**Kick-off: teaching robot for technical colleges**

A regional education authority is tendering for a compact six-axis robot arm on a slotted work plate, with signal lamps, air valves and a simple pressing tool. Students will program it, and college technicians will maintain it. Bids are ranked on price and on upkeep, so this is a middle-priced product. We plan 1,500 a year.

**Performance**
- Payload 2 kg including the tool, centred up to 100 mm in front of the tool face and 50 mm off its axis.
- Reach 504 mm from the base axis to the wrist centre.
- Return to a taught point within 0.05 mm.
- Base axis: at least 200° each way, at 225°/s. Tool rotation: 720°/s.
- Pressing tool: 70 N.

**Must fit**
- Tool face to ISO 9409-1-31.5-4-M5.
- The colleges' modules: 8 mm slots at 50 mm pitch.
- Our existing controller cabinet: six 200 V servo amplifiers, 24 V brake outputs and serial encoder inputs, reached by two cables that cannot be swapped.
- Four 4 mm air lines at 0.5 MPa, from base to forearm, with no loose hose round the joints.

**Use**
- Dry classrooms, IP30; six hours a day, 200 days a year, for eight years.
- Bench space 900 × 650 mm, plugs included. Benches may not be drilled, and the station should stand loose.
- At most 40 kg complete, for two people to carry.
- The arm must not drop when power fails, and must keep its axis positions through ten weeks unplugged.
- An arm taken off for repair goes back within 0.2 mm at full reach, without re-teaching.

**Our means**
We mill, turn, cut and bend sheet, weld, assemble and test. Regular suppliers cover castings of all kinds, forgings, plastics, rubber, extrusions, gears, grinding, springs, circuit boards, cable sets and surface treatment.

---

**What 2 kg at full stretch asks of six joints**

I number the joints J1 at the base to J6 at the tool. With the upper arm 230 mm long and the wrist centre 270 mm along a forearm set off by 50 mm, the reach is 230 + √(270² + 50²) = 504.6 mm. The tool face lies 70 mm beyond the wrist centre. With the load 100 mm in front of it and 50 mm off the axis, the payload's centre can be 504.6 + √(170² + 50²) = 682 mm from J2.

J2 is the hardest joint. The payload asks 2 × 9.81 × 0.682 = 13 N m. With estimated masses of 4.8 kg for the upper arm, 1.9 for the elbow, 2.3 for the forearm and 0.7 for the wrist, the links add about 22 N m. That makes 35 N m, held continuously. A 100 W motor gives 0.32 N m; through a 1.5:1 belt and a 120:1 reducer that is 58 N m before losses and, at 65 to 75% efficiency, 37 to 43 after them, about the reducer's own rating of 40 N m. It is enough, as holding still takes only 0.2 N m of the motor, but no lavish margin.

J3 needs about 15 N m and has 24. J4 and J5 see the payload at √(170² + 50²) = 177 mm, which is 3.5 N m, or 3.7 with the wrist's weight; each has 5. J6 needs 2 × 9.81 × 0.05 = 1 N m and has 3.1. J1 turns against no weight, only inertia: against about 2.2 kg m², its own drive included, its 33 N m reaches 225°/s in roughly 0.3 s.

Repeatability decides the gearing. Planetary gearboxes cost less, but their backlash appears at the wrist in full. I use strain-wave reducers with built-in crossed-roller bearings on all six joints, and put the belts in front of them. A belt error of 0.05 mm on J1's 17.2 mm pulley radius is then divided by 101, and leaves 0.015 mm at full reach.

**Where the motors go**

A motor in line with J1 would block the way up for the wires. J1 therefore gets a hollow reducer, with its motor beside it in a box at the rear of the base.

For J2 the obvious place is the shoulder. But a 100 W motor with a brake is 101 mm long behind its face, and the neck is 90 mm wide. I lay the J2 and J3 motors across the upper arm instead, side by side.

The upper arm is a fork at both ends. An arm hung on one side would be simpler, but the J2 and J3 reducers have solid shafts, and the harness would have to go round them. In the fork, reducers and belts take the left side. On the right a thin bearing, 50 × 65 × 7, runs on a hollow trunnion, and the harness passes through its 44 mm bore. The price is a link 164 mm wide.

At the wrist, a J6 motor in the wrist itself would save a pair of gears, but its power and encoder leads would flex through J5's 240° in the smallest joint of the arm. I keep both 30 W motors in the forearm. J6 is driven down one cheek to a shaft on the J5 axis, and on through a bought pair of ground spiral mitre gears rated at 0.9 N m; the motor's peak is about 0.29. Tilting J5 turns J6 slightly, and the controller must cancel that.

**Turning further than once round**

The brief asks for 200° each way at the base. A fixed lug and stop give less than 180°. I set the range at ±240° and let a loose steel block slide between turret and drum cap. A land on the turret pushes it along a groove until it meets a urethane cushion at ±242°. Pusher, block and cushion share a 56 mm radius, so the block is not bent sideways; the floor and roof of its grooves keep it from tipping. I estimate 3 kN for a full-speed hit. On the 8.7 × 4.5 mm flat of the block's end that is 77 MPa, which 6061-T6 carries. J4 turns ±200° and has a loose ring for the same purpose.

The harness has to follow. Slip rings for servo power, encoder data and four air lines would cost too much here. Below J1, 460 mm of harness lies as a two-turn coil in a tray, and a carrier winds it onto a post and off again. Acetal sleeves line the hollow shafts of J1 and J4, because those shafts spin at up to 4,000 rpm round the harness. At J4 one wide turn slides in the elbow cap.

**Castings, covers and small parts**

Milled from solid, the upper arm would need a block of about 131 × 335 × 144 mm, or 17 kg, for a link that weighs about 5 kg with its drives. At 1,500 a year a permanent die pays, so base, shoulder, upper arm, elbow and forearm are gravity die cast in A356. Pressure die casting is faster, but will not take the sand cores that these hollow links need. The skins have 1.5° of draft, and most machined faces carry 1.5 mm of stock.

Drum cap and turret are round, and are turned from 6061-T6. The wrist housing is milled, as it has bores on crossing axes. The shaped covers are moulded ABS, 2 to 2.6 mm thick. Motor plates, brackets and flat covers are laser-cut steel.

Where the heads of a reducer's output screws would bear on cast aluminium, a steel ring spreads the load. J2's six M6 screws on a 32 mm circle see 87 / 0.016 = 5.4 kN at peak torque; with 9 kN preload each and friction of 0.15 they hold 8.1 kN.

The work plate is two 350 mm extrusions, since few presses make one 700 mm wide. A double-T bar in the facing edge slots joins them, clamped by eight set screws. The arm stands on a 10 mm adapter plate with two dowels 180 mm apart, one in a hole and one in a slot of the foot. Two jack screws square the plate before its slot screws are tightened.

**Putting it together and keeping it running**

Each motor is built up with its plate and pulley on the bench. Only motor pulleys have an outer rim, so an endless belt slides off the driven one. Slots in the motor plates set the tension. The order is base and J1 drive, turret and shoulder, upper arm, elbow, forearm, harness, wrist, then covers.

The harness is made on the bench, threaded in from the rear, and can be undone at every end. The two machine sockets differ in shell, M27 and M23, and in contacts. J1 and J4 belts encircle the harness, so one end of it must be unplugged to change them. J1 to J5 are zeroed with a 4 mm pin or key, J6 by the pin hole in its flange.

**Against the brief**

- Payload: met on continuous torque at full stretch, closest at J2 with about 35 of 40 N m. The tilting load on the reducers' bearings is still to be checked against their makers' ratings.
- Reach: met, 504.6 mm.
- Repeatability of 0.05 mm: to be tested.
- Base axis: met, ±240° at 225°/s, where the motor turns at 5,680 of its 6,000 rpm. Tool rotation: met, 720°/s with J5 at rest, but without reserve, as the motor then runs at its full 6,000 rpm.
- Pressing force: met; a 16 mm piston at 0.5 MPa gives 100 N before friction.
- Tool face and slots: met, with four M5 threads on a 31.5 mm circle, and slots 8.4 mm wide at 50 mm pitch, also across the seam.
- Controller connections: met for the two cables, as M27 and M23 plugs cannot be swapped. The encoders' protocol must still be matched to the cabinet's.
- Air lines: met from base to forearm, where all four run inside. Missed beyond it: the tool's two hoses loop loosely past J5 and J6, and may limit how far J6 can turn. Leading them inside takes a new wrist, so the authority must be asked whether the loops may stay. If they do, the controller must keep J6 within the turn that they allow.
- Bench space: met, 783 × 561 mm over the plugs and the end caps' screws.
- Mass: met by estimate, 36 of 40 kg; the clamps and brakes still to come must keep within the other 4.
- Standing loose: met at rest and at teaching speed, **missed at full speed**. With the arm upright, I estimate that the station's weight rights it with 72 N m about the nearest feet. Stretched out over them at rest, arm and load take 35 of these, and a stop from 250 mm/s sheds only about 0.15 J, too little to tip it. J2's peak of 87 exceeds the 72, and the sideways force at shoulder height adds to it. J1's peak of 82 N m can also slew the station, as its feet grip with only about 70. For full speed the plate must be clamped to the bench by its edge or underside slots; the clamps are not part of this design. They must be added, with switches that hold the arm to teaching speed until they are tight, and the authority asked to accept them.
- Not dropping: **missed** if a belt breaks, otherwise to be tested. J2, J3 and J5 have brakes; J2's must hold 35 / 180 = 0.2 N m. They act through the belts, so a broken belt releases its joint. The brakes must move to the reducers' input shafts, where J2's has to hold 35 / 120 = 0.3 N m; this may widen the covers. J4 and J6 have no brake and rely on reducer drag; if that cannot hold the load, 3.7 N m at J4 and 1 N m at J6, the joint needs a brake on its driven pulley, where a broken belt cannot release it. Room for J4's in the elbow is still to be checked.
- Positions kept: met; one fresh 2 Ah cell at 0.2 mA lasts 10,000 h, against 1,680 h in ten weeks. The two cells also work every night, so they need changing about every two years.
- Refitting: met if no drive was opened; 0.02 mm of play at each dowel moves the wrist by up to 0.11 mm. **Missed** for a joint zeroed anew: 0.02 mm at J2's pin, 47 mm from its axis, is already 0.21 mm at full reach. Gauge points on the work plate, touched by the tool flange and compared with readings stored at delivery, must give a finer zero, itself to be tested.
- IP30: to be tested. The gap under the battery cover is at most about 2.1 mm. The three 4 mm zeroing holes in the right-hand cheeks open into the forks and would let the 2.5 mm test rod in, so a soft 4 mm plug fills each, held by a bead behind the cheek. Its head lies under the link's cover, where it is pulled out for zeroing.
- Eight years' duty: **missed** by the air tubes at J4, and not shown for the rest. For 6 × 200 × 8 = 9,600 h the lives of reducers and bearings have to be worked out, and belts and harness tested. The J4 turn flexes as if on a 14 mm radius, where 20 is usual for the tubes, so it needs inspection at each belt change. Tubes made to flex at 14 mm must be found and tried there; the elbow cap has little room to grow, with 2 mm to each cheek and, when the arm is stretched, 8 mm to the middle of the upper arm.
- Price and upkeep: not costed; both need parts prices and service hours before the bid.

The stops of J2, J3 and J4 are sized for peak torque and teaching speed. After a full-speed hit, they and their reducers must be inspected.

**A station that can tip, an arm that can fall**

The model that follows has no clamps with switches, no brakes on the input shafts and no gauge points yet, and only the usual tubes at J4. It cannot be released until these changes are made and the authority has answered on the clamps and the hose loops.

design.py (build123d, millimetres) builds the pieces and their assembly, and ends with product, the parts list, where each made piece names the folder of its shop programs. Its other words: bodies: what moves as one, the first standing still; joins: how the copies of a body hold; joints: a tree, each at 0 in the pose drawn; stops: copies that meet at the end of a range; couples: gears, screws, belts and cables; followers: pushed along until they touch; order: each copy with the way it comes from, and how far; show: about six seconds of the product at work; pushed: stays until it is moved on; yearly: how many are made in a year; spec: the ratings, loads, sizes and flows of such a product; drives: what moves each axis; tools: tool points with their payload; harnesses: wires and cables with their ends, holds and runs, cut to length. Part 1 of 4:

FILE: design.py
"""Six-axis tabletop robot arm, payload 2 kg, reach 504 mm to the wrist, on the slotted plate of a training station."""
from collections import namedtuple
from functools import cache
from math import acos, asin, atan, atan2, cos, degrees, hypot, log, pi, radians, sin, sqrt, tan

from build123d import *


# In each link x points forward, y along the shoulder axis to the robot's left, z along the link.
SHOULDER_HEIGHT, UPPER_ARM, ELBOW_OFFSET, FOREARM, FLANGE_FACE = 295, 230, 50, 270, 70
POSE = {"J1": 18, "J2": 62, "J3": 108, "J4": 0, "J5": 10, "J6": -25}
# The controller's limits. Just behind them J1 meets a cushioned dog, J4 a swinging dog, J2 a pad, and J3 and J5 buffers.
RANGE = {"J1": (-240, 240), "J2": (-120, 120), "J3": (0, 160), "J4": (-200, 200), "J5": (-120, 120), "J6": (-360, 360)}

DRAFT = tan(radians(1.5))
SHUT_OFF = 3  # degrees, where the halves of a mould close on each other
STOCK = 1.5  # on the machined faces of castings
LEAD = 0.5  # lead-in chamfers
BREAK = 0.3  # on cut edges that a hand meets; the milled ones are drawn square
PLAY = 0.04  # off the diameter of a spigot
TIGHT, SLIDING, FLOAT = 0.01, 0.02, 0.5  # bearing seats k5 or N7 and g6, on the diameter; end float of a fork's support bearing
DOWEL_GRIP = 0.02  # a hole that a dowel m6 is pressed into is reamed so much under size
SPOT, WIDE_SPOT, SEAT_GAP, FLAT = 18, 23, 0.6, 0.5  # spot faces; a flange's spot face over the flange; flats on shafts
ORIGIN_PIN, ORIGIN_DEPTH = 4, 6  # an axis is zeroed with a pin through two holes H7 that line up across it
ORIGIN_SPOT, ORIGIN_SUNK = 8, 2  # leaves the upper arm's cheek as thick as the forearm's there, so that one plug fits both
CLAMP_T = 2  # steel rings under the output screws of J2, J3 and J4
PITCH = {2.5: 0.45, 3: 0.5, 4: 0.7, 5: 0.8, 6: 1.0, 8: 1.25}
CLEARANCE = {2.5: 2.9, 3: 3.4, 4: 4.5, 5: 5.5, 6: 6.6, 8: 9}
COUNTERBORE = {3: 6.5, 4: 7.8, 5: 9.5, 6: 11, 8: 14.5}
UP, DOWN, FRONT, BACK, LEFT, RIGHT = (0, 0, 1), (0, 0, -1), (1, 0, 0), (-1, 0, 0), (0, 1, 0), (0, -1, 0)
FLIP = Rot(180, 0, 0)
ON_FLOOR = (Align.CENTER, Align.CENTER, Align.MIN)


def seat(x, y, z, way=UP):
    """A place on a face; its z points out of the metal."""
    return Location(Plane((x, y, z), x_dir=LEFT if way[0] else FRONT, z_dir=way))


def side(x, y, z):
    """A place on a side face that looks away from the arm's middle plane."""
    return seat(x, y, z, LEFT if y > 0 else RIGHT)


def ring(centre, circle, count, start=None):
    start = 180 / count if start is None else start
    return [centre * Rot(0, 0, start + 360 * k / count) * Pos(circle / 2, 0, 0) for k in range(count)]


def lifted(seats, height):
    return [s * Pos(0, 0, height) for s in seats]


# Strain-wave units with crossed-roller bearing. From the flange's seat, the barrel and the output face lie
# `barrel_h` and `face` below; a hollow unit has its cover there and its output on the other side
Reducer = namedtuple("Reducer", "flange flange_h circle screw screws barrel barrel_h output face out_circle out_screw out_screws cover cover_top shaft")
SIZE_20 = Reducer(90, 6, 81, 4, 8, 72, 27, 56, 30, 32, 6, 6, 60, 10, 8)
SIZE_17 = Reducer(70, 6, 63, 3, 8, 56, 24, 44, 27, 27, 5, 6, 50, 10, 8)
SIZE_11 = Reducer(54, 5, 47, 3, 4, 40, 11, 26, 13.5, 14, 3, 4, 30, 7.5, 5)
Hollow = namedtuple("Hollow", "flange circle screw screws output face out_circle out_screws cover shaft bore collar")
HOLLOW_20 = Hollow(90, 81, 4, 8, 70, 18, 58, 8, 64, 30, 23, 39)
HOLLOW_17 = Hollow(80, 73, 3, 8, 60, 11, 40, 6, 54, 26, 20, 26)
HOLLOW_FLANGE_H, HOLLOW_COVER_H, HOLLOW_SHAFT_H, SLEEVE_COLLAR_H = 17, 6, 7, 2
SLEEVE_GAP, SLEEVE_WALL, SLEEVE_HOLE = 0.3, 1.2, 3.2
SLEEVE_LEDGE, SLEEVE_RELIEF = 0.5, 0.5  # a link nips only the rim of a sleeve's collar, and so seats on the output's steel
# The dowel that clocks an output is tight in the link and slides into the unit: diameter, length, and depth in the link
OUTPUT_PINS = {HOLLOW_20: (4, 12, 6), SIZE_20: (5, 12, 6), SIZE_17: (4, 12, 6), HOLLOW_17: (4, 12, 6), SIZE_11: (3, 8, 3)}

# J4 turns more than once round. A pin of the forearm meets the finger of a loose ring, and takes it along until
# the finger's outer end meets the end of a curved slot in the elbow. Radii of the pin's track, the ring and the slot
Dog = namedtuple("Dog", "stop pin pin_length track inside outside slot finger thickness")
J4_DOG = Dog(205, 4, 12, 34, 37, 42, 43, 6, 3)
DOG_PLAY, DOG_PROUD = 0.25, 0.5
# J1's dog is a greased steel block in two facing grooves. The land in the turret's groove pushes it along the drum cap's
# onto a urethane cushion, all on one radius. 17 J at full speed squeeze the cushion by 11 degrees, with 3 kN
J1_STOP, J1_TRACK, J1_GROOVE, J1_GROOVE_R = 242, 56, 16, 3.5
J1_DOG_WIDTH, J1_DOG_H, J1_DOG_SUNK, J1_DOG_ARC, J1_LAND_ARC = 15.7, 15, 9.5, 32, 30
CUSHION_WIDTH, CUSHION_H, CUSHION_HEAD, CUSHION_ARC = 13, 10, 19, 42
J1_SWING = J1_STOP - 180 + (J1_LAND_ARC + J1_DOG_ARC) / 2
J1_GROOVE_END = J1_SWING + J1_DOG_ARC / 2 + CUSHION_ARC

# Servo motors; the 100 W ones have the usual 40 mm face with pilot 30 and bolt circle 46
Motor = namedtuple("Motor", "watts square body length pilot circle screw shaft shaft_h brake")
MOTOR_100 = Motor(100, 40, 50, 68, 30, 46, 4, 8, 23, False)
MOTOR_100_BRAKE = Motor(100, 40, 50, 101, 30, 46, 4, 8, 23, True)
MOTOR_50 = Motor(50, 28, 52, 66, 20, 30, 3, 5, 20, False)
MOTOR_30 = Motor(30, 28, 40, 54, 20, 30, 3, 5, 20, False)
MOTOR_30_BRAKE = Motor(30, 28, 40, 76, 20, 30, 3, 5, 20, True)
MOTOR_RATINGS = {100: (0.32, 1.1), 50: (0.16, 0.7), 30: (0.095, 0.5)}  # N m and A

# Belts and pulleys, profile 3GT
BELT_PITCH, BELT_WIDTH, BELT_BACK, PITCH_LINE = 3, 6, 1.2, 0.38
GROOVE_DEPTH, GROOVE_ROOT, GROOVE_FLANK, GROOVE_OFFSET, GROOVE_TIP = 1.14, 0.85, 1.52, 0.58, 0.3
SMALL_TEETH, LARGE_TEETH = 24, 36
PULLEY_NOSE, PULLEY_HUB, HOLLOW_HUB, PULLEY_FACE, RIM_BOSS, RIM_DEPTH = 0.5, 5.5, 7.5, 7, 13, 4
PULLEY_SCREW_Z, SET_SCREW = 3, 4
BELTS = {"J1": (309, LARGE_TEETH), "J2": (276, LARGE_TEETH), "J3": (297, SMALL_TEETH),
         "J4": (165, LARGE_TEETH), "J5": (312, LARGE_TEETH), "J6": (225, SMALL_TEETH)}


def tip_radius(teeth):
    return teeth * BELT_PITCH / (2 * pi) - PITCH_LINE


def centres(axis):
    """Distance between the two shafts of an axis' belt."""
    length, teeth = BELTS[axis]
    free = length - (teeth + SMALL_TEETH) * BELT_PITCH / 2
    return (free + sqrt(free ** 2 - 2 * ((teeth - SMALL_TEETH) * BELT_PITCH / pi) ** 2)) / 4


# Station
PLATE_LEFT, PLATE_FRONT, PLATE_HALF, PLATE_DEPTH, PLATE_H, SLOT_PITCH = -507, -291, 350, 550, 32, 50
SLOT, SLOT_LIP, SLOT_ROOM, SLOT_DEPTH = 8.4, 4.5, 19, 12.5  # profile slot 8
RUBBER_FOOT, RUBBER_FOOT_H, RUBBER_FOOT_IN = 30, 2, 25
PLATE_MIDDLE, PLATE_TOP = RUBBER_FOOT_H + PLATE_H / 2, RUBBER_FOOT_H + PLATE_H
CONNECTOR_LENGTH, CONNECTOR_PLAY, CONNECTOR_SCREW = PLATE_DEPTH - 2, 0.15, 6  # joins the two halves in their edge slots
CONNECTOR_WEB = SLOT - 1.2  # clear of the slots' lips, so that only the heads bear
CONNECTOR_SEATS = [seat((SLOT_LIP + SLOT_DEPTH) / 2, -PLATE_H / 2, PLATE_DEPTH / 2 + z, RIGHT) for z in (-225, -75, 75, 225)]
ADAPTER_H, END_CAP_T, END_CAP_HOLE, END_CAP_R, END_CAP_NOTCHES, END_CAP_SIDE = 10, 2, 4.6, 3.5, ((1, 9), (-1, 4)), 9


def slot_x(number):
    return PLATE_LEFT + SLOT_PITCH * (number - 0.5)


ADAPTER_EAR = (slot_x(10), -93, 11)  # all four slot screws lie beside the arm's base
ADAPTER_SEATS = [Pos(x, s * y, 3.5) for x, y in (ADAPTER_EAR[:2], (slot_x(13), -71)) for s in (1, -1)]
ADAPTER_HALF, SETTING_BLOCK, JACK_Z = 82, (66, 16, 12), 6
SETTING_BLOCKS = [Pos(slot_x(n + 0.5), -122, PLATE_TOP) for n in (9, 13)]
SETTING_SEATS = [Pos(s * SLOT_PITCH / 2, 0, 0) for s in (-1, 1)]
JACK_SEAT = seat(0, -SETTING_BLOCK[1] / 2, JACK_Z, RIGHT)
SADDLES, SADDLE_SCREW, SADDLE_H = [Pos(slot_x(9), -196, PLATE_TOP), Pos(slot_x(13), -274, PLATE_TOP)], Pos(0, 14, 0), 9
END_CAP_SCREWS = (25, 325, 375, 675)
TOWER, VALVES, TERMINALS = Pos(slot_x(13), 110, PLATE_TOP), Pos(slot_x(11), -262, PLATE_TOP), Pos(slot_x(11), -195, PLATE_TOP)
TOWER_Z, TOWER_OFFSET, LAMP_H, VALVE_H = 140, 10, 32, 28
VALVE_PORTS = [Pos(12, -8, VALVE_H), Pos(0, 8, VALVE_H), seat(32, 8, 14, FRONT)]
EXHAUSTS, SPARE_PORT = [side(x, -15.5, 18) for x in (-6, 20)], side(7, -15.5, 18)
WORK = {"Work panel": ((-336, -38, PLATE_TOP), (322, 300, 6)), "Work mat": ((-333, -27, PLATE_TOP + 6), (192, 230, 0.8)),
        "Work sheet": ((-333, -27, PLATE_TOP + 6.8), (166, 204, 0.3))}

# Base
FOOT, FOOT_H, FOOT_BOLTS, FOOT_SEAT, RELIEF, RELIEF_R = 160, 14, 135, 10.5, 4.5, 84
DRUM_R, DRUM_IN, BAND_R, BAND_Z, DRUM_TOP, MOUTH_R, CAP_TOP = 76, 69, 83, 111, 132, 67, 146
BOX_HALF, BOX_IN, BOX_BACK, BOX_TOP = 60, 55, -147, 130
TAIL_HALF, TAIL_BACK, TAIL_TOP, SOCKET_Z = 41, -186, 58, 29
# The machine sockets differ in shell, gender and number of contacts, so neither takes the other's plug; a flat keeps each from turning
Socket = namedtuple("Socket", "y body shell ring contacts")
POWER, SIGNAL, SOCKET_FLAT = Socket(20, 22, 27, 35, 26), Socket(-22, 18, 23, 29, 28), 1
CELL_FLOOR, LEAD_HOLE = TAIL_TOP - 5.5, 12  # under the cells; the hole passes their plug, but no cell
LEAD_SEAT = seat(-154, -20, CELL_FLOOR, DOWN)
LEDGE_Z, BOARD_Z, EARTH_Z = 81, 25, 28
FOOT_SEATS = [seat(x * FOOT_BOLTS / 2, y * FOOT_BOLTS / 2, FOOT_SEAT) for x in (-1, 1) for y in (-1, 1)]
# Two dowels of the adapter plate put the arm back in its place after service: one in a hole, one in a slot that points at it
FOOT_PIN, FOOT_PIN_DEPTH, FOOT_PINS = 6, 8, ring(Pos(), 180, 2, 55)
CAP_SEATS = ring(seat(0, 0, DRUM_TOP), 151, 8, 0)
CAP_PIN, J1_ORIGIN = Rot(0, 0, 22.5) * CAP_SEATS[0], seat(58, 0, CAP_TOP)
BOTTOM_SEATS = [seat(x, s * y, RELIEF, DOWN) for x, y in ((46, 57), (-104, 50), (-160, 33)) for s in (-1, 1)]
PANEL = seat(TAIL_BACK, 0, SOCKET_Z, BACK)
PANEL_SEATS = [seat(TAIL_BACK, y, SOCKET_Z + z, BACK) for y in (-34, 34) for z in (-18, 22)]
HATCH_SEATS = [side(-98, BOX_HALF, z) for z in (71, 109)]
OPTION_SEATS = [side(x, BOX_HALF, 42) for x in (-105, -131)]
BASE_AIR = [seat(BOX_BACK, 49, z, BACK) for z in (33, 46, 20, 59)]  # lines 1 to 4; 1 and 2 work the tool
AIR_WALL = 10
HOLDER = seat(BOX_BACK, 0, 74.5, BACK)
HOLDER_SEATS = [HOLDER * Pos(x, 0, 0) for x in (-15, 15)]
HOOD_SEATS = [seat(BOX_BACK, y, 100, BACK) for y in (-24, 24)]
HOOD_FOOT = Plane((BOX_BACK, 0, TAIL_TOP + 0.3), z_dir=(0.02, 0, 1))
HOOD_PEAK, HOOD_TOE = 125, TAIL_BACK - 18  # the ends of the battery cover's slope; its upper rim seats on the flat back of the box
BOARD = seat(40, 0, BOARD_Z, DOWN)
BOARD_SIZE, BOARD_T, BOARD_HOLES = (36, 56), 1.6, [(9, -22), (9, 22)]
BOARD_SEATS = [BOARD * Pos(x, y, 0) for x, y in BOARD_HOLES]
J1_UNIT = seat(0, 0, DRUM_TOP)
J1_DOG_FLOOR = Pos(0, 0, CAP_TOP - J1_DOG_SUNK) * Rot(0, 0, 180)
CUSHION_SEATS = [J1_DOG_FLOOR * Rot(0, 0, s * J1_GROOVE_END) * Pos(J1_TRACK, 0, 0) for s in (-1, 1)]
J1_MOTOR = seat(-centres("J1"), 0, LEDGE_Z - 3)
J1_PLATE, J1_PLATE_FACE = seat(-centres("J1"), 0, LEDGE_Z, DOWN), (46, 76, 9)
BELT_WINDOW, BELT_WINDOW_FACE = side(-119, BOX_IN - 1, 100), (28, 14, 5)
J1_PLATE_SEATS = [seat(-centres("J1"), y, LEDGE_Z, DOWN) for y in (-29, 29)]
BASE_TIE, EARTH_SEAT = seat(-60, 40, LEDGE_Z, DOWN), seat(-79, -45, EARTH_Z, DOWN)
EARTH_WAYS, EARTH_PITCH, EARTH_FOOT, EARTH_MOUTH = 9, 3.5, 1.5, seat(0, -15.5, 5, RIGHT)
PANEL_T, PANEL_EARTH, LUG_T, LOCK_WASHER = 2, (-2, 9), 0.8, 0.8
SOCKET_BACK, PLUG_H, FITTING_H = 9, 88, 13
# The harness crosses J1 as a coil in a tray. A carrier on the J1 sleeve winds it onto the tray's post and off again
TRAY_R, TRAY_FLOOR, TRAY_RIM, TRAY_WALL, TRAY_POST_R, TRAY_POST_TOP, TRAY_GATE = 67.5, 30, 78, 2, 16, 61, (13, 37)
TRAY_LEGS = [seat(x, y, RELIEF, DOWN) for x, y in ((16, 44), (16, -44), (-46, -4))]
INSERT, INSERT_H, TRAY_TIE = 4, 4, seat(-36, 14, BOARD_Z, DOWN) * Rot(0, 0, 90)
TRAY_BOSSES = [*BOARD_SEATS, TRAY_TIE]
CARRIER, CARRIER_R, CARRIER_H, CARRIER_HUB_R, CARRIER_HUB_H, CARRIER_T = Pos(0, 0, 79) * Rot(0, 0, 138), 50, 14, 15, 7, 2.5
CARRIER_TIE, CARRIER_BRIDGE = 37, 9
CARRIER_SCREWS = [side(0, s * CARRIER_HUB_R, CARRIER_H - 3.1) for s in (-1, 1)]
ROOT_R = 1.3  # inside corners of tray and carrier
TIE_T, TIE_WIDTH, TIE_FOOT, TIE_LEG, TIE_EYE, TIE_BRIDGE = 1.5, 10, 9, 42, 5.5, 12

# Turret and shoulder
TURRET_R, TURRET_Z, TURRET_TOP, TURRET_SPIGOT = 70, 147, 168, 72
COLLAR_R, COLLAR_TOP, NECK, HEAD_R, HUB, HUB_IN = 62, 180, 42, 50, 45, 38
COLLAR_SEATS = [seat(x, s * y, TURRET_TOP) for x, y in ((-20, 51), (0, 54), (20, 51)) for s in (-1, 1)]
COLLAR_T, COLLAR_STEP = 6, 46  # one milled step a side seats the screws, in place of counterbores
COLLAR_PIN, TURRET_TIE = seat(-50, 0, TURRET_TOP), seat(19, 0, TURRET_TOP + 2)
J1_DOG_ROOF = J1_DOG_FLOOR * Pos(0, 0, J1_DOG_H + DOG_PROUD) * FLIP
SLEEVE_PIN = seat(-15.5, 0, DRUM_TOP + HOLLOW_20.face + SLEEVE_COLLAR_H, DOWN)  # takes the J1 sleeve round with the turret
BOND_SEAT, BOND_SPOT, BOND_LUG_T = side(-9, 36.5, 198), 12, 8  # the shoulder's earth point, left bare, behind the left neck cover
HUB_PILOT, HUB_WALL, BUMPER_SPOT = 2, 7, 13
NECK_COVER, NECK_COVER_Z, NECK_COVER_Y = (58, 52), 210, 42.5
NECK_COVER_HOLES = [(x, z) for x in (-21, 21) for z in (-20, 20)]
J2_ORIGIN = (0, -47)  # from the J2 axis, with the upper arm upright
BUMPER_SEATS = [seat(s * NECK, 0, 234, (s, 0, 0)) for s in (-1, 1)]  # met just past J2's limits
SUPPORT_BORE, SUPPORT_OD, SUPPORT_W = 50, 65, 7  # bearing 6810
SUPPORT_SEAT = SUPPORT_OD - 2 * TIGHT

# Upper arm. An outline is a band round circles (x, z, radius); a negative radius is a hollow corner.
ARM = [(0, 0, 58), (42, 165, -20), (0, UPPER_ARM, 47), (-26, 165, 47)]
CHEEK, CHEEK_SEAT, ARM_RIM, ARM_HALF, WALL, COVER_WALL = 47, 54, 72, 82, 4, 2.5
# Between the cheeks; its front leaves the folded forearm room to roll
ARM_WAIST = [(0, 77.5, 18), (30, 79, 5), (5, 148, 5), (-82, 148, 5), (-82, 107.5, 5)]
WAIST_FRONT = 3  # its wall beside the J2 motor
ARM_RIM_SCREWS = [(8, UPPER_ARM + 39), (-60, 96), (26, 118), (14, -50)]
ARM_SCREWS = {1: [*ARM_RIM_SCREWS, ARM[3][:2]], -1: ARM_RIM_SCREWS}  # the left cover has a fifth, in the bend
ARM_SLOTS, ARM_SLOT_TRAVEL = ARM_RIM_SCREWS[::3], 1  # the covers' two end holes are slots along the arm
TRUNNION_PILOT, TRUNNION_FLANGE, TRUNNION_CIRCLE, TRUNNION_BORE = 54, 70, 62, 44
J3_BELT_LEAN = radians(21.6)
J2_UNIT, J3_UNIT = side(0, CHEEK_SEAT, 0), side(0, CHEEK_SEAT, UPPER_ARM)
J2_MOTOR = side(0, CHEEK_SEAT, centres("J2"))
J3_MOTOR = side(-centres("J3") * sin(J3_BELT_LEAN), CHEEK_SEAT, UPPER_ARM - centres("J3") * cos(J3_BELT_LEAN))
TRUNNIONS = [side(0, -CHEEK_SEAT, z) for z in (0, UPPER_ARM)]
ARM_PLATE = [(0, -26, 6), (16.3, -16.3, 4.3), (12, 12, 7), (0, 26, 6), (-16.3, 16.3, 4.3), (-12, -12, 7)]
ARM_PLATE_HOLES, PLATE_SLIDE, MOTOR_WINDOW = [(0, -26), (0, 26)], 1.2, (42, 44, 7)
MOTOR_WINDOWS = {s: [side(m.position.X, s * (CHEEK - 0.5), m.position.Z) for m in (J2_MOTOR, J3_MOTOR)] for s in (-1, 1)}
ARM_TIES = [side(-22, -CHEEK_SEAT, 56), side(-5, -CHEEK_SEAT, 135)]

# Elbow
ELBOW_HUB_R, ELBOW_FRONT, ELBOW_BACK, ELBOW_END, ELBOW_EDGE, BULKHEAD = 45, 72, -38, -69, 8, 48
ELBOW = [(0, 0, ELBOW_HUB_R), (8, 55, -10), (-12, 90, 10), (-88, 90, 10), (-88, -62, 10), (-26, -62, 10)]
J4_UNIT = seat(-ELBOW_OFFSET, 0, BULKHEAD + HOLLOW_FLANGE_H)
J4_ROOM, BULKHEAD_T, J4_OUTPUT_Z = HOLLOW_17.flange + 1, 7, BULKHEAD + HOLLOW_FLANGE_H + HOLLOW_17.face
J4_POST_H, J4_POST_Z, J4_POST_R, J4_POST_SPOT, J4_BELT_LEAN = 20, 39, 34, 8, radians(42)
J4_POSTS = [Pos(-ELBOW_OFFSET, 0, J4_POST_Z) * Rot(0, 0, a) * Pos(J4_POST_R, 0, 0) * FLIP for a in (90, 180)]
J4_MOTOR = seat(-ELBOW_OFFSET - centres("J4") * cos(J4_BELT_LEAN), centres("J4") * sin(J4_BELT_LEAN), J4_POST_Z - J4_POST_H - 2)
ELBOW_CAP_SEATS = [side(-26, s * 42, -45) for s in (-1, 1)]
ELBOW_TIE = seat(0, CHEEK_SEAT - SIZE_17.face - HUB_WALL - STOCK, 0, RIGHT) * Rot(0, 0, 240) * Pos(25.5, 0, 0)
ELBOW_OPTION_SEATS = [seat(-98, y, 30, BACK) for y in (-14, 14)]
ELBOW_PLUGS = lifted(ELBOW_OPTION_SEATS, 0.7)  # flush with the skin
ELBOW_MOUTH, ELBOW_PAD = seat(-ELBOW_OFFSET, 0, ELBOW_FRONT), (22, 10, 1.5)
J4_DOG_FLOOR = ELBOW_MOUTH * Pos(0, 0, DOG_PROUD - J4_DOG.thickness)
BUFFER, BUFFER_H, BUFFER_SEATS = 14, 10, [side(-72, -HUB, -29), side(-15.5, -HUB, 60.5)]  # the cheek meets them 1.5 and 0.5 degrees past J3's limits
J3_ORIGIN = (-42, -25)  # from the J3 axis, with the arm stretched
J4_ORIGIN, J4_ORIGIN_H = Pos(-47, 0, 0), 5  # a notch on each side of the seam, for a key as thick as the pin

# Forearm, measured along J4 from the elbow axis
ROOT, ROOT_IN, FORK_END, FORK, FORK_SEAT, FORE_RIM, TRAY_TOP, FORE_HALF, FORE_WALL = 73, 83, 214, 28, 33, 42, 48, 58, 2
FORE = [(-37, 60, 10), (37, 60, 10), (0, 180, 47), (0, FOREARM, 37), (0, 180, 47)]
FORE_COVER = [(-41, 82, 6), (41, 82, 6), *FORE[2:]]
FORE_BULGE = [(0, 116, 16), (0, 196, 41), (0, FOREARM, 33), (0, 196, 41)]
BULGE_ROOT_R = 1.5  # where the bulge rises from the cover
FORE_SCREWS = [(s * x, z) for x, z in ((39, 84), (34, 231)) for s in (-1, 1)]
J5_UNIT, J5_CAP = side(0, FORK_SEAT, FOREARM), side(0, -FORK_SEAT, FOREARM)
J5_MOTOR, J6_MOTOR = side(0, FORK_SEAT, FOREARM - centres("J5")), side(0, -FORK_SEAT, FOREARM - centres("J6"))
WRIST_PLATE, WRIST_PLATE_HOLES = (52, 30), [(-21, 0), (21, 0)]
PORT_BLOCK, PORT_Z, PORTS, PORT_SCREWS = (62, 14, 12), 90, (-16.5, -5.5, 5.5, 16.5), (-26, 26)
WRIST_PLATE_FACE, PORT_FACE = (WRIST_PLATE[0] + 2, WRIST_PLATE[1] + 4, 4.5), (PORT_BLOCK[0] + 4, PORT_BLOCK[1] + 4, 4.5)
PORT_SEAT, HAND_SEAT = side(0, FORK_SEAT, PORT_Z), side(0, -FORK_SEAT, PORT_Z)
HAND_PLUG = seat(-10, PORT_BLOCK[1] / 2, 3.5, LEFT)  # the harness plugs into the hand socket's edge
FORK_SEATS = [seat(x, 0, FORK_END) for x in (-31.5, 31.5)]
WRIST_BUFFER, WRIST_BUFFER_H, WRIST_BUFFER_CORE, WRIST_BUFFER_SCREW = 16, 12, 10, 6  # one inside each cheek
WRIST_BUFFER_SEATS = [side(0, s * FORK_SEAT, FOREARM - 41) for s in (1, -1)]  # the wrist's flanks meet them just past J5's limits
FORE_TIE = side(17, -FORK_SEAT, 105)
J4_SLEEVE_END = J4_MOTOR.position.Z  # keeps the harness off belt and motor plate
J4_DOG_PIN = seat(-J4_DOG.track, 0, ROOT, DOWN)
FORE_OPTION_SEATS = [seat(-49, 0, z, BACK) for z in (112, 176)]
FORE_PLUGS = lifted(FORE_OPTION_SEATS, -1)  # flush with the skin

# Wrist, measured from its centre
WRIST_R, WRIST_NOSE, GEAR_ROOM, FLANGE_H = 27, 39.5, 28, 12
WRIST_SQUARE, WRIST_RECESS, WRIST_RECESS_H = 25, SIZE_11.barrel + 2, 6
J6_UNIT = seat(0, 0, WRIST_NOSE + SIZE_11.flange_h, DOWN)
# A bought pair of spiral mitre gears with ground teeth; the back of each hub lies at its mounting distance from the wrist centre
MITRE_MODULE, MITRE_TEETH, MITRE_FACE, MITRE_SPIRAL, MITRE_BACKLASH = 1, 20, 5, radians(35), 0.06
MITRE_BACK, MITRE_HUB, MITRE_BORE, MITRE_SCREW_Z, STUB_Z, STUB_FLAT = 20, 16, 6, 15, 7, 10.5
CARTRIDGE, CARTRIDGE_CIRCLE, CARTRIDGE_FLANGE, CARTRIDGE_H = side(0, WRIST_RECESS_H - WRIST_R, 0), 34, 39.5, 20
GEAR_BEARING_Z, GEAR_SCREW_Z, CROSS_SHAFT_END, CROSS_SHAFT_FLAT = 22, 32, 53, 11.5
GEAR_HUB, GEAR_END, GEAR_SOCKET, CROSS_JOURNAL = 15 + TIGHT, WRIST_NOSE - 3, 13, 5 - SLIDING  # bearings 6902 and 695
SHIM, STUB = 0.2, MITRE_BORE - TIGHT  # a shim behind each gear sets the mesh
CROSS_BEARING_Z = MITRE_BACK + SHIM + CARTRIDGE.position.Y
# The J6 reducer seats on its flange alone. A wave washer under its cover holds the bearing on the housing's shoulder, through the spacer
SPACER_Z, SPACER_BORE, SPACER_HOLE = GEAR_BEARING_Z + 7, 24, 3.5
WAVE_WASHER, WAVE_T, WAVE_GAP, WAVE_BITE = (22, 27.5), 0.4, 2, 0.15
SPACER_TOP = J6_UNIT.position.Z - SIZE_11.cover_top - WAVE_GAP
KEY_WAY = seat(WRIST_R - 0.2, 0, GEAR_SCREW_Z, FRONT)  # the hub's set screws are tightened through it once the flange is down
# The gears run in 4 g of grease between sealed bearings; the relief screw is taken out while it is renewed
NIPPLE_SEAT, RELIEF_SEAT, GREASE_WAY = seat(WRIST_R, 0, 8, FRONT), seat(-WRIST_R, 0, 8, BACK), 17
J5_ORIGIN = side(23, -WRIST_R, 21)  # in line with the fork's hole at J5 = 90; J6 is zeroed by the flange's pin hole
FORK_ORIGIN = side(J5_ORIGIN.position.Z, -FORK_SEAT - 1, FOREARM - J5_ORIGIN.position.X)
TOOL_CIRCLE, TOOL_RIM, TOOL_RECESS, TOOL_PIN, TOOL_RECESS_H = 31.5, 40, 20, 5, 9  # ISO 9409-1-31.5-4-M5; 6 of the recess stay free over the screws
TOOL_HOLE_DEPTH = 8  # threads and pin hole are blind, so that no screw of a tool reaches the reducer
TOOL_ADAPTER_H, CYLINDER, CYLINDER_H, CYLINDER_CIRCLE, STROKE, PAD_R, PAD_Z, PAD_H, FACING = 9, 36, 40, 31, 10, 23, 134, 11, 36

BASE = Pos(0, 0, PLATE_TOP + ADAPTER_H) * Rot(0, 0, 180)
SHOULDER = BASE * Rot(0, 0, POSE["J1"])
UPPER = SHOULDER * Pos(0, 0, SHOULDER_HEIGHT) * Rot(0, POSE["J2"], 0)
ELBOW_BLOCK = UPPER * Pos(0, 0, UPPER_ARM) * Rot(0, POSE["J3"], 0)
LOWER = ELBOW_BLOCK * Pos(-ELBOW_OFFSET, 0, 0) * Rot(0, 0, POSE["J4"])
WRIST = LOWER * Pos(0, 0, FOREARM) * Rot(0, POSE["J5"], 0)
HAND = WRIST * Rot(0, 0, POSE["J6"])


# ---------------------------------------------------------------- shapes and features that recur

def band(circles, inset=0.0):
    """The face inside a band laid anticlockwise round circles, less an inset."""
    circles = [(u, v, r - inset) for u, v, r in circles]
    normals = [atan2(b[1] - a[1], b[0] - a[0]) - acos((a[2] - b[2]) / hypot(b[0] - a[0], b[1] - a[1]))
               for a, b in zip(circles, circles[1:] + circles[:1])]

    def on(circle, angle):
        return circle[0] + circle[2] * cos(angle), circle[1] + circle[2] * sin(angle)

    edges = []
    for k, circle in enumerate(circles):
        start, end = normals[k - 1], normals[k]
        turn = (end - start) % (2 * pi) - (2 * pi if circle[2] < 0 else 0)
        edges.append(Edge.make_three_point_arc(on(circle, start), on(circle, start + turn / 2), on(circle, end)))
        edges.append(Edge.make_line(on(circle, end), on(circles[(k + 1) % len(circles)], end)))
    return Face(Wire(edges))


def across(y):
    """The side-view plane at y: its axes are x and z."""
    return Plane.XZ.offset(-y)


def slab(circles, *levels, ruled=True):
    """A side outline lofted along y through levels (y, inset)."""
    return Solid.make_loft([across(y) * band(circles, inset).outer_wire() for y, inset in levels], ruled)


def drafted(circles, half, edge=0.0, inset=0.0):
    """A side outline from -half to half, with draft from the middle plane and rounded edges."""
    with BuildPart() as part:
        add(slab(circles, (-half, inset), (0, inset - half * DRAFT), (half, inset)))
        if edge:
            ends = part.faces().sort_by(Axis.Y)
            fillet(ends[0].edges() + ends[-1].edges(), edge)
    return part.part


def turned(*profile):
    """A profile of points (radius, z) revolved about z."""
    with BuildPart() as part:
        with BuildSketch(Plane.XZ):
            with BuildLine():
                Polyline(*profile, close=True)
            make_face()
        revolve(axis=Axis.Z)
    return part.part


def block(xs, ys, zs, radius=0.0, along=None):
    """A box between two values on each axis, with its edges rounded: all, or those along one axis."""
    (x0, x1), (y0, y1), (z0, z1) = sorted(xs), sorted(ys), sorted(zs)
    box = Solid.make_box(x1 - x0, y1 - y0, z1 - z0, Plane((x0, y0, z0)))
    return box.fillet(radius, box.edges().filter_by(along) if along else box.edges()) if radius else box


def rod(at, diameter, start, end):
    return Solid.make_cylinder(diameter / 2, end - start, Plane(at * Pos(0, 0, start)))


def cut(*shapes):
    add(list(shapes), mode=Mode.SUBTRACT)


def drill(seats, diameter, depth, above=0.0):
    cut(*[rod(s, diameter, -depth, above) for s in seats])


def tap(seats, size, depth, blind=True, above=0.0):
    """Threads at their major diameter; a blind one is drilled three pitches deeper."""
    core, end = (size - PITCH[size]) / 2, depth + 3 * PITCH[size]
    pilot = [(core, -depth), (core, -end), (0, -end)] if blind else [(0, -depth)]
    hole = turned((0, above), (size / 2, above), (size / 2, -depth), *pilot)
    cut(*[s * hole for s in seats])


def counterbore(seats, size, grip, above):
    """Holes for cap screws whose heads bear on the seats."""
    r, head = CLEARANCE[size] / 2, COUNTERBORE[size] / 2
    hole = turned((0, above), (head, above), (head, 0), (r, 0), (r, -grip), (0, -grip))
    cut(*[s * hole for s in seats])


def bore(at, diameter, depth):
    """A bored seat with its lead-in."""
    r = diameter / 2
    cut(at * turned((0, 0), (r + LEAD, 0), (r, -LEAD), (r, -depth), (0, -depth)))


def spot_face(at, face, height):
    cut(Solid.extrude(at * face, Plane(at).z_dir * height))


def rounded(width, height, radius):
    u, v = width / 2 - radius, height / 2 - radius
    return band([(u, -v, radius), (u, v, radius), (-u, v, radius), (-u, -v, radius)])


def flange_seats(at, unit):
    return ring(at, unit.circle, unit.screws)


def output_seats(at, unit):
    return ring(at, unit.out_circle, unit.out_screws, 45 if unit.out_screws == 4 else 0)


def output_pin(at, unit):
    """The dowel's place on the output face of a unit, between two screws; its z points into the output."""
    if isinstance(unit, Hollow):
        return at * Rot(0, 0, 90) * Pos(unit.out_circle / 2, 0, unit.face) * FLIP
    return at * Rot(0, 0, 90) * Pos(unit.out_circle / 2, 0, -unit.face)


def ream_for_output_pin(at, unit, depth):
    drill([output_pin(at, unit)], OUTPUT_PINS[unit][0] - DOWEL_GRIP, depth)


def output_screw(unit):
    return 4 if isinstance(unit, Hollow) else unit.out_screw


def clamp_spot(unit):
    """The spot face under an output's clamp ring."""
    return unit.out_circle + 2 * output_screw(unit) + 2


def collar_relief(unit):
    """The recess behind a sleeve's collar, inside the ledge that nips it."""
    return unit.collar - 2 * SLEEVE_LEDGE


def dog_swing(dog):
    """How far the ring is taken along each way."""
    return dog.stop - 180 + 2 * degrees(asin((dog.pin + dog.finger) / (4 * dog.track)))


def dog_slot(dog):
    with BuildSketch() as slot:
        SlotArc(Edge.make_three_point_arc(*[Vector(dog.slot, 0).rotate(Axis.Z, s * dog_swing(dog)) for s in (-1, 0, 1)]), dog.finger + 2 * DOG_PLAY)
    return slot.sketch.face()


def track_sector(width, start, end, corner=J1_GROOVE_R):
    """A stretch of the J1 dog's track between two angles."""
    inner, outer = [[Vector(J1_TRACK + s * width / 2, 0).rotate(Axis.Z, a) for a in (start, (start + end) / 2, end)] for s in (-1, 1)]
    with BuildSketch() as sector:
        with BuildLine():
            ThreePointArc(*outer)
            Line(outer[2], inner[2])
            ThreePointArc(*inner[::-1])
            Line(inner[0], outer[0])
        make_face()
        fillet(sector.vertices(), corner)
    return sector.sketch.face()


def cap_groove():
    return track_sector(J1_GROOVE, -J1_GROOVE_END, J1_GROOVE_END)


def turret_groove():
    return track_sector(J1_GROOVE, J1_LAND_ARC / 2 - 180, 180 - J1_LAND_ARC / 2)


def dowel_slot():
    return rounded(FOOT_PIN + 2, FOOT_PIN + SLIDING, 2.5)


def origin_notch():
    return Pos(-ORIGIN_PIN, 0, 0) * rounded(3 * ORIGIN_PIN, ORIGIN_PIN, 1.6)


def spread(at, holes):
    return [at * Pos(x, y, 0) for x, y in holes]


# ---------------------------------------------------------------- base
# Each casting is its skin, which the die shapes, less its sand core; make_... then machines it.

@cache
def base_skin():
    corner = FOOT / 2 - 4
    with BuildPart() as part:
        add(drafted([(corner, -20, 4), (corner, FOOT_H - 4, 4), (-corner, FOOT_H - 4, 4), (-corner, -20, 4)], FOOT / 2 + 1))
        add(block((-83.5, 83.5), (-FOOT / 2, FOOT / 2), (-STOCK, 30), 12, Axis.Z), mode=Mode.INTERSECT)
        with BuildPart() as drum:
            add(turned((0, 5), (DRUM_R, 5), (DRUM_R, BAND_Z - 4), (BAND_R, BAND_Z), (BAND_R, DRUM_TOP + STOCK), (0, DRUM_TOP + STOCK)))
            arch = [(18, -10, 22), (18, 42, 22), (-18, 42, 22), (-18, -10, 22)]
            cut(*[slab(arch, (s * 50, 2), (s * 80, 0)) - rod(Pos(), 2 * DRUM_R - 5, -40, 80) for s in (-1, 1)])
        add(drafted([(-40, -20, 6), (-40, BOX_TOP - 6, 6), (-122, BOX_TOP - 18, 18), (-146, 100, 6), (-146, -20, 6)], BOX_HALF, 4))
        add(block((BOX_BACK, 100), (-100, 100), (-STOCK, 200)), mode=Mode.INTERSECT)
        with BuildSketch(Plane(seat(BOX_BACK, 0, TAIL_TOP - 40, BACK))):
            RectangleRounded(2 * TAIL_HALF, 80, 3)
        extrude(amount=BOX_BACK - TAIL_BACK + STOCK, taper=1.5)
        split(bisect_by=Plane.XY.offset(-STOCK))
    return part.part


def base_relief(inset):
    """The underside between the four pads of the foot."""
    top = RELIEF - inset
    return rod(Pos(), 2 * (RELIEF_R - inset), -5, top).fuse(
        block((-200, 0), (inset - 57, 57 - inset), (-5, top)), block((-200, -84 - inset), (-70, 70), (-5, top)),
        block((inset - 42, 42 - inset), (-86, 86), (-5, top)), block((0, 88), (inset - 42, 42 - inset), (-5, top)))


def box_vault():
    """The room under the roof of the rear box; it follows the sloping back, which keeps the wall even."""
    with BuildPart() as part:
        add(slab([(-36, 100, 6), (-36, BOX_TOP - 11, 6), (-122, BOX_TOP - 18, 13), (-134, 107, 6)], (-BOX_IN, 0), (BOX_IN, 0)))
        ends = part.faces().sort_by(Axis.Y)
        fillet(ends[0].edges() + ends[-1].edges(), 5)
    return part.part


@cache
def base_core():
    with BuildPart() as part:
        add(turned((0, -5), (DRUM_IN, -5), (DRUM_IN, DRUM_TOP - 9),
                   (MOUTH_R - STOCK, DRUM_TOP - 6), (MOUTH_R - STOCK, DRUM_TOP + 5), (0, DRUM_TOP + 5)))
        add(block((BOX_BACK + 6, -30), (-BOX_IN, BOX_IN), (-10, 114), 5))
        add(box_vault() - turned((0, 90), (76, 90), (86, 140), (0, 140)))
        add(block((TAIL_BACK - 5, -130), (-29.5, 29.5), (SOCKET_Z - 16, SOCKET_Z + 14), 4, Axis.X))
        add(block((TAIL_BACK - 5, -150), (-35, 35), (SOCKET_Z - 13.5, SOCKET_Z + 13.5), 8, Axis.X))
        add(block((TAIL_BACK + 7, BOX_BACK), (-36, 36), (-10, CELL_FLOOR), 4, Axis.Z))
        cut(block((-135, -52), (23, 75), (LEDGE_Z - STOCK, LEDGE_Z + 8), 3), block((-135, -96), (-60, -23), (LEDGE_Z - STOCK, LEDGE_Z + 8), 3))
        cut(block((BOX_BACK - 4, BOX_BACK + AIR_WALL), (41, 62), (12, 67), 3))
        cut(block((-86, -72), (-62, -38.5), (EARTH_Z - STOCK, EARTH_Z + 8), 3))
        cut(*[rod(s, 14, -9, 20) for s in BOTTOM_SEATS[2:]])
        add(base_relief(STOCK))
        split(bisect_by=Plane.XY.offset(-4))
    return part.part


def make_base():
    with BuildPart() as part:
        add(base_skin())
        cut(base_core())
        add(block((TAIL_BACK, 100), (-100, 100), (0, DRUM_TOP)), mode=Mode.INTERSECT)
        cut(base_relief(0))
        bore(seat(0, 0, DRUM_TOP), 2 * MOUTH_R, 5)
        drill(FOOT_SEATS, COUNTERBORE[8], 0, 6)
        drill(FOOT_SEATS, CLEARANCE[8], FOOT_SEAT)
        drill(FOOT_PINS[:1], FOOT_PIN + SLIDING, 0, FOOT_PIN_DEPTH)
        spot_face(FOOT_PINS[1], dowel_slot(), FOOT_PIN_DEPTH)
        spot_face(J1_PLATE, rounded(*J1_PLATE_FACE), 3)
        drill([BASE_TIE], WIDE_SPOT, 0, 3)
        drill([EARTH_SEAT], SPOT, 0, 3)
        drill([LEAD_SEAT], LEAD_HOLE, TAIL_TOP - CELL_FLOOR)
        drill([CAP_PIN], 4 - DOWEL_GRIP, 7)
        tap(CAP_SEATS, 5, 10)
        tap(BOTTOM_SEATS[:2], 4, 7.5)
        tap(BOTTOM_SEATS[2:], 4, 9, blind=False)
        tap([*J1_PLATE_SEATS, BASE_TIE, EARTH_SEAT], 4, 8, blind=False)
        tap(PANEL_SEATS, 3, 7)
        tap(HOLDER_SEATS + HOOD_SEATS, 3, 6, blind=False)
        tap(BASE_AIR, 5, AIR_WALL, blind=False)
        tap(HATCH_SEATS, 3, BOX_HALF - BOX_IN, blind=False)
        tap(OPTION_SEATS, 4, BOX_HALF - BOX_IN, blind=False)
        spot_face(BELT_WINDOW, rounded(*BELT_WINDOW_FACE), 7)
    return part.part


def make_drum_cap():
    """Closes the drum and carries the J1 reducer under it; the J1 dog and its cushions lie in its top."""
    spigot, flange, z = MOUTH_R - 0.1, HOLLOW_20.flange / 2, DRUM_TOP
    with BuildPart() as part:
        add(turned((36, z), (flange, z), (flange, z - 3 + LEAD), (flange + LEAD, z - 3), (spigot - LEAD, z - 3), (spigot, z - 3 + LEAD),
                   (spigot, z), (BAND_R - BREAK, z), (BAND_R, z + BREAK), (BAND_R, z + 3), (BAND_R - 3, z + 8), (TURRET_R + 1, CAP_TOP), (36, CAP_TOP)))
        spot_face(J1_DOG_FLOOR, cap_groove(), J1_DOG_SUNK)
        drill(CUSHION_SEATS, CUSHION_HEAD, 0, J1_DOG_SUNK)
        drill([J1_ORIGIN], ORIGIN_PIN, ORIGIN_DEPTH)
        drill([CAP_PIN * FLIP], 4 + SLIDING, 6)
        counterbore(lifted(CAP_SEATS, 4), 5, 4, 12)
        tap(flange_seats(J1_UNIT * FLIP, HOLLOW_20), 4, CAP_TOP - z, blind=False)
    return part.part


def hood_shape(wall):
    """The sloping battery cover over the rear of the base; inside, its cheeks lean as the mould's shut-off under them does."""
    with BuildPart() as part:
        with BuildSketch(across(50)):
            Polygon((BOX_BACK + 10, 40), (BOX_BACK + 10, HOOD_PEAK - 1.6 * wall), (HOOD_TOE + 1.3 * wall, 40), align=None)
        extrude(amount=100, dir=RIGHT)
        with BuildSketch(Plane(seat(BOX_BACK, 0, 90, BACK))):
            Rectangle(2 * (TAIL_HALF - wall), 140)
        extrude(amount=60, taper=SHUT_OFF if wall else 1.5, mode=Mode.INTERSECT)
        slope = part.faces().sort_by(Axis((0, 0, 0), (-0.83, 0, 0.56)))[-1]
        fillet([e for e in slope.edges() if abs(e.center().Y) > 20], 6 - wall)
    return part.part


def screw_wells(seats, floor, height, wall):
    """Bosses, and the wells in them, through which a cover's M3 screws reach its parting face."""
    boss = turned((0, 0), (3.3 + wall, 0), (3.3 + wall + height * DRAFT, height), (0, height))
    well = turned((0, -1), (1.7, -1), (1.7, floor), (3.3, floor), (3.3 + height * DRAFT, floor + height), (0, floor + height))
    return [s * boss for s in seats], [s * well for s in seats]


def hood_wells():
    return screw_wells(HOOD_SEATS, COVER_WALL, 24, 2)


def make_battery_cover():
    bosses, wells = hood_wells()
    with BuildPart() as part:
        add(hood_shape(0))
        cut(hood_shape(COVER_WALL).cut(*bosses), *wells)
        split(bisect_by=HOOD_FOOT)
    return part.part


# ---------------------------------------------------------------- turret and shoulder

def make_turret():
    output, face, spigot, top = HOLLOW_20.output / 2, DRUM_TOP + HOLLOW_20.face, (TURRET_SPIGOT - PLAY) / 2, TURRET_TOP
    inside, collar = HOLLOW_20.bore / 2, face + SLEEVE_COLLAR_H
    ledge, relief = collar_relief(HOLLOW_20) / 2, collar + SLEEVE_RELIEF
    with BuildPart() as part:
        add(turned((inside, relief + LEAD), (inside + LEAD, relief), (ledge, relief), (ledge, collar),
                   (HOLLOW_20.collar / 2, collar), (HOLLOW_20.collar / 2, face),
                   (output, face), (output, TURRET_Z + LEAD), (output + LEAD, TURRET_Z),
                   (TURRET_R - LEAD, TURRET_Z), (TURRET_R, TURRET_Z + LEAD), (TURRET_R, top - 8), (TURRET_R - 2, top - 4),
                   (COLLAR_R + 1, top), (spigot, top), (spigot, top + 2 - LEAD), (spigot - LEAD, top + 2), (inside, top + 2)))
        counterbore(hollow_output_seats(seat(0, 0, face + 8), HOLLOW_20), 4, 8, 15)
        tap(COLLAR_SEATS, 5, 11)
        tap([TURRET_TIE], 4, 8)
        drill([COLLAR_PIN], 4 - DOWEL_GRIP, 7)
        ream_for_output_pin(J1_UNIT, HOLLOW_20, 7)
        spot_face(J1_DOG_ROOF, turret_groove(), J1_DOG_H)
        drill([SLEEVE_PIN], 3 - DOWEL_GRIP, 7)
        drill([J1_ORIGIN], ORIGIN_PIN, 0, top - CAP_TOP)
    return part.part


def hub_cup(at, unit):
    """The hollow in the side of a hub that takes the barrel of a reducer."""
    r, floor = unit.barrel / 2 + 1.5, CHEEK_SEAT - unit.face + HUB_PILOT - HUB
    return at * turned((0, floor), (r, floor), (r + (5 - floor) * DRAFT, 5), (0, 5))


def hub_bosses(z, unit):
    """What the core leaves standing round a hub's cup and bearing seat."""
    depth = HUB - CHEEK_SEAT + unit.face + HUB_WALL + STOCK
    cup = rod(side(0, HUB, z), unit.barrel + 13, -depth, 10)
    return cup.fillet(3, cup.edges().filter_by(GeomType.CIRCLE)), rod(side(0, -HUB, z), SUPPORT_OD + 9, -SUPPORT_W - 3, 10)


def clamp_seat(z, unit):
    return seat(0, CHEEK_SEAT - unit.face - HUB_WALL, z, RIGHT)

def machine_hub(z, unit, origin):
    """The seat of a reducer's output on the left, and of the support bearing on the right."""
    output = side(0, CHEEK_SEAT - unit.face, z)
    bore(output * Pos(0, 0, HUB_PILOT), unit.output, HUB_PILOT)
    drill(output_seats(output, unit), CLEARANCE[unit.out_screw], HUB_WALL)
    ream_for_output_pin(side(0, CHEEK_SEAT, z), unit, HUB_WALL)
    drill([clamp_seat(z, unit)], clamp_spot(unit), 0, 2)
    bore(side(0, -HUB, z), SUPPORT_SEAT, SUPPORT_W)
    drill([side(origin[0], -HUB, z + origin[1])], ORIGIN_PIN, ORIGIN_DEPTH)


def neck_outline():
    return [(NECK - 12, 150, 12), (NECK + 150, 216, -150), (0, SHOULDER_HEIGHT, HEAD_R), (-NECK - 150, 216, -150), (12 - NECK, 150, 12)]


@cache
def shoulder_skin():
    with BuildPart() as part:
        add(drafted(neck_outline(), HUB, 8, inset=1))
        with BuildSketch(Plane.XZ) as collar:
            Polygon((0, 160), (COLLAR_R, 160), (COLLAR_R, COLLAR_TOP - 4), (30, COLLAR_TOP + 2), (0, COLLAR_TOP + 2), align=None)
            fillet(collar.vertices().group_by(Axis.X)[-1].sort_by(Axis.Y)[-1], 5)
        revolve(axis=Axis.Z)
        add(drafted([(64, 174, 3), (64, 181, 3), (30, 184, 3), (30, 174, 3)], 9, 2))  # the zeroing pin of J1 goes in through this lug
        split(bisect_by=Plane.XY.offset(TURRET_TOP - STOCK))
        cut(hub_cup(side(0, HUB, SHOULDER_HEIGHT), SIZE_20))
    return part.part


@cache
def shoulder_core():
    with BuildPart() as part:
        add(drafted(neck_outline(), HUB_IN, 4, inset=6))
        split(bisect_by=Plane.XY.offset(COLLAR_TOP - 2))
        cut(*hub_bosses(SHOULDER_HEIGHT, SIZE_20))
        cut(side(0, -HUB, SHOULDER_HEIGHT + J2_ORIGIN[1]) * block((-5, 5), (-5, 14), (-9.5, 5), 4, Axis.Z), *[rod(s, 10, -7, 5) for s in BUMPER_SEATS])
        add(rod(Pos(), TURRET_SPIGOT - 2 * STOCK, TURRET_TOP - 5, COLLAR_TOP + 3))
        add(rod(side(0, -HUB, SHOULDER_HEIGHT), SUPPORT_OD - 4, -15, 3))
        add(block((-16, 16), (-HUB - 3, HUB + 3), (NECK_COVER_Z - 20, NECK_COVER_Z + 20), 6, Axis.Y))
        cut(BOND_SEAT * block((-9, 5), (-5, 15), (-BOND_LUG_T, 3), 4.5, Axis.Z))
    return part.part


def neck_covers():
    return [side(0, s * NECK_COVER_Y, NECK_COVER_Z) for s in (1, -1)]


def neck_recess():
    return rounded(NECK_COVER[0] + 1, NECK_COVER[1] + 1, 6.5)


def make_shoulder():
    with BuildPart() as part:
        add(shoulder_skin())
        cut(shoulder_core())
        split(bisect_by=Plane.XY.offset(TURRET_TOP))
        bore(seat(0, 0, TURRET_TOP, DOWN), TURRET_SPIGOT, 3)
        cut(*[block((-50, 50), (s * COLLAR_STEP, s * 70), (TURRET_TOP + COLLAR_T, COLLAR_TOP + 5)) for s in (-1, 1)])
        drill(lifted(COLLAR_SEATS, COLLAR_T), CLEARANCE[5], COLLAR_T)
        drill([COLLAR_PIN * FLIP], 4 + SLIDING, 6)
        drill([J1_ORIGIN], CLEARANCE[ORIGIN_PIN], 0, 45)
        machine_hub(SHOULDER_HEIGHT, SIZE_20, J2_ORIGIN)
        for cover in neck_covers():
            spot_face(cover, neck_recess(), 5)
            tap(spread(cover, NECK_COVER_HOLES), 3, NECK_COVER_Y - HUB_IN, blind=False)
        drill(BUMPER_SEATS, BUMPER_SPOT, 0, 3)
        tap(BUMPER_SEATS, 4, 7, blind=False)
        drill([BOND_SEAT], BOND_SPOT, 0, 4)
        tap([BOND_SEAT], 4, BOND_LUG_T, blind=False)
    return part.part


# ---------------------------------------------------------------- upper arm

def bay(circles, floor, rim, screws, boss):
    """The open side of a link, from its floor out to its rim, less the bosses for the cover's screws."""
    way = 1 if rim > 0 else -1
    out = rim + 3 * way
    depth = abs(out - floor)
    room = slab(circles, (floor, WALL + 0.2), (out, WALL + 0.2 - depth * DRAFT))
    post = turned((0, -1), (boss + depth * DRAFT, -1), (boss, depth + 1), (0, depth + 1))
    return room.cut(*[side(x, floor, z) * post for x, z in screws])


@cache
def upper_arm_skin():
    with BuildPart() as part:
        add(drafted(ARM, ARM_RIM + STOCK))
        cut(*[bay(ARM, s * (CHEEK_SEAT + 1), s * ARM_RIM, ARM_SCREWS[s], 3.8) for s in (-1, 1)])
    return part.part


@cache
def upper_arm_core():
    """Both gaps of the fork, the motor room between them, and the openings in the cheeks."""
    through = (-CHEEK_SEAT - 3, CHEEK_SEAT + 3)
    u, v = (size / 2 - STOCK for size in MOTOR_WINDOW[:2])
    with BuildPart() as part:
        add(slab(ARM, (-CHEEK, -4), (CHEEK, -4)))
        cut(slab(ARM_WAIST, (-60, 0), (60, 0)))
        add(Pos(WALL - WAIST_FRONT, 0, 0) * slab(ARM_WAIST, (-CHEEK, WALL), (CHEEK, WALL)) & slab(ARM, (-60, WALL - 1), (60, WALL - 1)))
        for motor in (J2_MOTOR, J3_MOTOR):
            x, _, z = motor.position
            add(block((x - u, x + u), through, (z - v, z + v), MOTOR_WINDOW[2] - STOCK, Axis.Y))
            cut(*[rod(s, 9, -16, 5) for s in spread(motor, ARM_PLATE_HOLES)])
        add(block((-30, -12), through, (101, 118), 4, Axis.Y))
        add([rod(at, unit.barrel - 2 * STOCK, -10, 3) for at, unit in ((J2_UNIT, SIZE_20), (J3_UNIT, SIZE_17))])
        add([rod(at, TRUNNION_PILOT - 2 * STOCK, -10, 3) for at in TRUNNIONS])
    return part.part


def arm_origins():
    return [side(x, -CHEEK_SEAT - 1, axis + z) for (x, z), axis in ((J2_ORIGIN, 0), (J3_ORIGIN, UPPER_ARM))]


def arm_screws(way):
    return [side(x, way * ARM_RIM, z) for x, z in ARM_SCREWS[way]]


def make_upper_arm():
    cheek = CHEEK_SEAT - CHEEK
    with BuildPart() as part:
        add(upper_arm_skin())
        cut(upper_arm_core())
        add(block((-100, 100), (-ARM_RIM, ARM_RIM), (-100, 300)), mode=Mode.INTERSECT)
        for at, unit in ((J2_UNIT, SIZE_20), (J3_UNIT, SIZE_17)):
            drill([at], unit.flange + SEAT_GAP, 0, 2)
            bore(at, unit.barrel, cheek)
            tap(flange_seats(at, unit), unit.screw, cheek, blind=False)
        for at in TRUNNIONS:
            drill([at], TRUNNION_FLANGE + SEAT_GAP, 0, 2)
            bore(at, TRUNNION_PILOT, cheek)
            tap(ring(at, TRUNNION_CIRCLE, 4), 3, cheek, blind=False)
        for motor in (J2_MOTOR, J3_MOTOR):
            spot_face(motor, band(ARM_PLATE, -PLATE_SLIDE), 20)
            tap(spread(motor, ARM_PLATE_HOLES), 4, 9)
        for window in MOTOR_WINDOWS[1] + MOTOR_WINDOWS[-1]:
            spot_face(window, rounded(*MOTOR_WINDOW), cheek + 2)
        drill(arm_origins(), ORIGIN_PIN, cheek + 1)
        drill(arm_origins(), ORIGIN_SPOT, ORIGIN_SUNK)
        drill(ARM_TIES, SPOT, 0, 2)
        tap(ARM_TIES, 3, cheek + 2, blind=False)
        tap(arm_screws(1) + arm_screws(-1), 3, 7)
    return part.part


def arm_cover(way):
    rim, top, lean = way * ARM_RIM, way * ARM_HALF, (ARM_HALF - ARM_RIM) * 2 * DRAFT
    bosses, wells = screw_wells(arm_screws(way), COVER_WALL, 12, 2.2)
    with BuildPart() as room:
        add(slab(ARM, (rim, COVER_WALL), (top - way * COVER_WALL, COVER_WALL + 0.75 * lean)))
        fillet(room.faces().sort_by(Axis.Y)[-1 if way > 0 else 0].edges(), 1.5)
        cut(*bosses)
    with BuildPart() as part:
        add(slab(ARM, (rim, 0), (top, lean)))
        fillet(part.faces().sort_by(Axis.Y)[-1 if way > 0 else 0].edges(), 4)
        cut(room.part, *wells)
        with BuildSketch(across(rim)):
            with Locations(*ARM_SLOTS):
                SlotCenterToCenter(ARM_SLOT_TRAVEL, CLEARANCE[3], rotation=90)
        extrude(amount=COVER_WALL, dir=(0, way, 0), mode=Mode.SUBTRACT)
    return part.part


def make_arm_cover_left():
    return arm_cover(1)


def make_arm_cover_right():
    return arm_cover(-1)


# ---------------------------------------------------------------- elbow

@cache
def elbow_skin():
    with BuildPart() as part:
        add(drafted(ELBOW, HUB, ELBOW_EDGE))
        with BuildSketch(Plane(side(-ELBOW_OFFSET, HUB, ELBOW_FRONT))):
            RectangleRounded(ELBOW_PAD[0], 2 * ELBOW_PAD[1], 3)
        extrude(amount=ELBOW_PAD[2], taper=20)
        add(block((-120, 60), (-60, 60), (ELBOW_BACK - 12, ELBOW_FRONT + STOCK)), mode=Mode.INTERSECT)
        cut(hub_cup(side(0, HUB, 0), SIZE_17))
    return part.part


def cap_tongues():
    return [block((-33, -19), (s * 36, s * 42), (ELBOW_BACK - 12, ELBOW_BACK + 10), 2, Axis.Z) for s in (-1, 1)]


@cache
def elbow_core():
    """The room for the J4 drive, open to the rear but for the two tongues that carry the cap."""
    axis = seat(-ELBOW_OFFSET, 0, 0)
    with BuildPart() as part:
        add(drafted(ELBOW, HUB - WALL, 3, inset=WALL))
        add(block((-120, 60), (-60, 60), (ELBOW_BACK - 5, BULKHEAD - BULKHEAD_T)), mode=Mode.INTERSECT)
        cut(*hub_bosses(0, SIZE_17))
        cut(*[s * block((-6, 15), (-6, 6), (-5, STOCK), 3, Axis.Z) for s in J4_POSTS])
        cut(rod(BUFFER_SEATS[0], 13, -11, 5), rod(side(J3_ORIGIN[0], -HUB, J3_ORIGIN[1]), 9, -9.5, 5))
        add(block((-105, 40), (-50, 50), (ELBOW_BACK - 15, ELBOW_BACK - STOCK)))
        cut(*cap_tongues())
        add(rod(side(0, -HUB, 0), SUPPORT_OD - 4, -15, 3))
        add(rod(axis, HOLLOW_17.cover - 2 * STOCK, BULKHEAD - 8, BULKHEAD + 5))
        add(rod(axis, J4_ROOM - 2 * STOCK, BULKHEAD + STOCK, ELBOW_FRONT + 5))
    return part.part
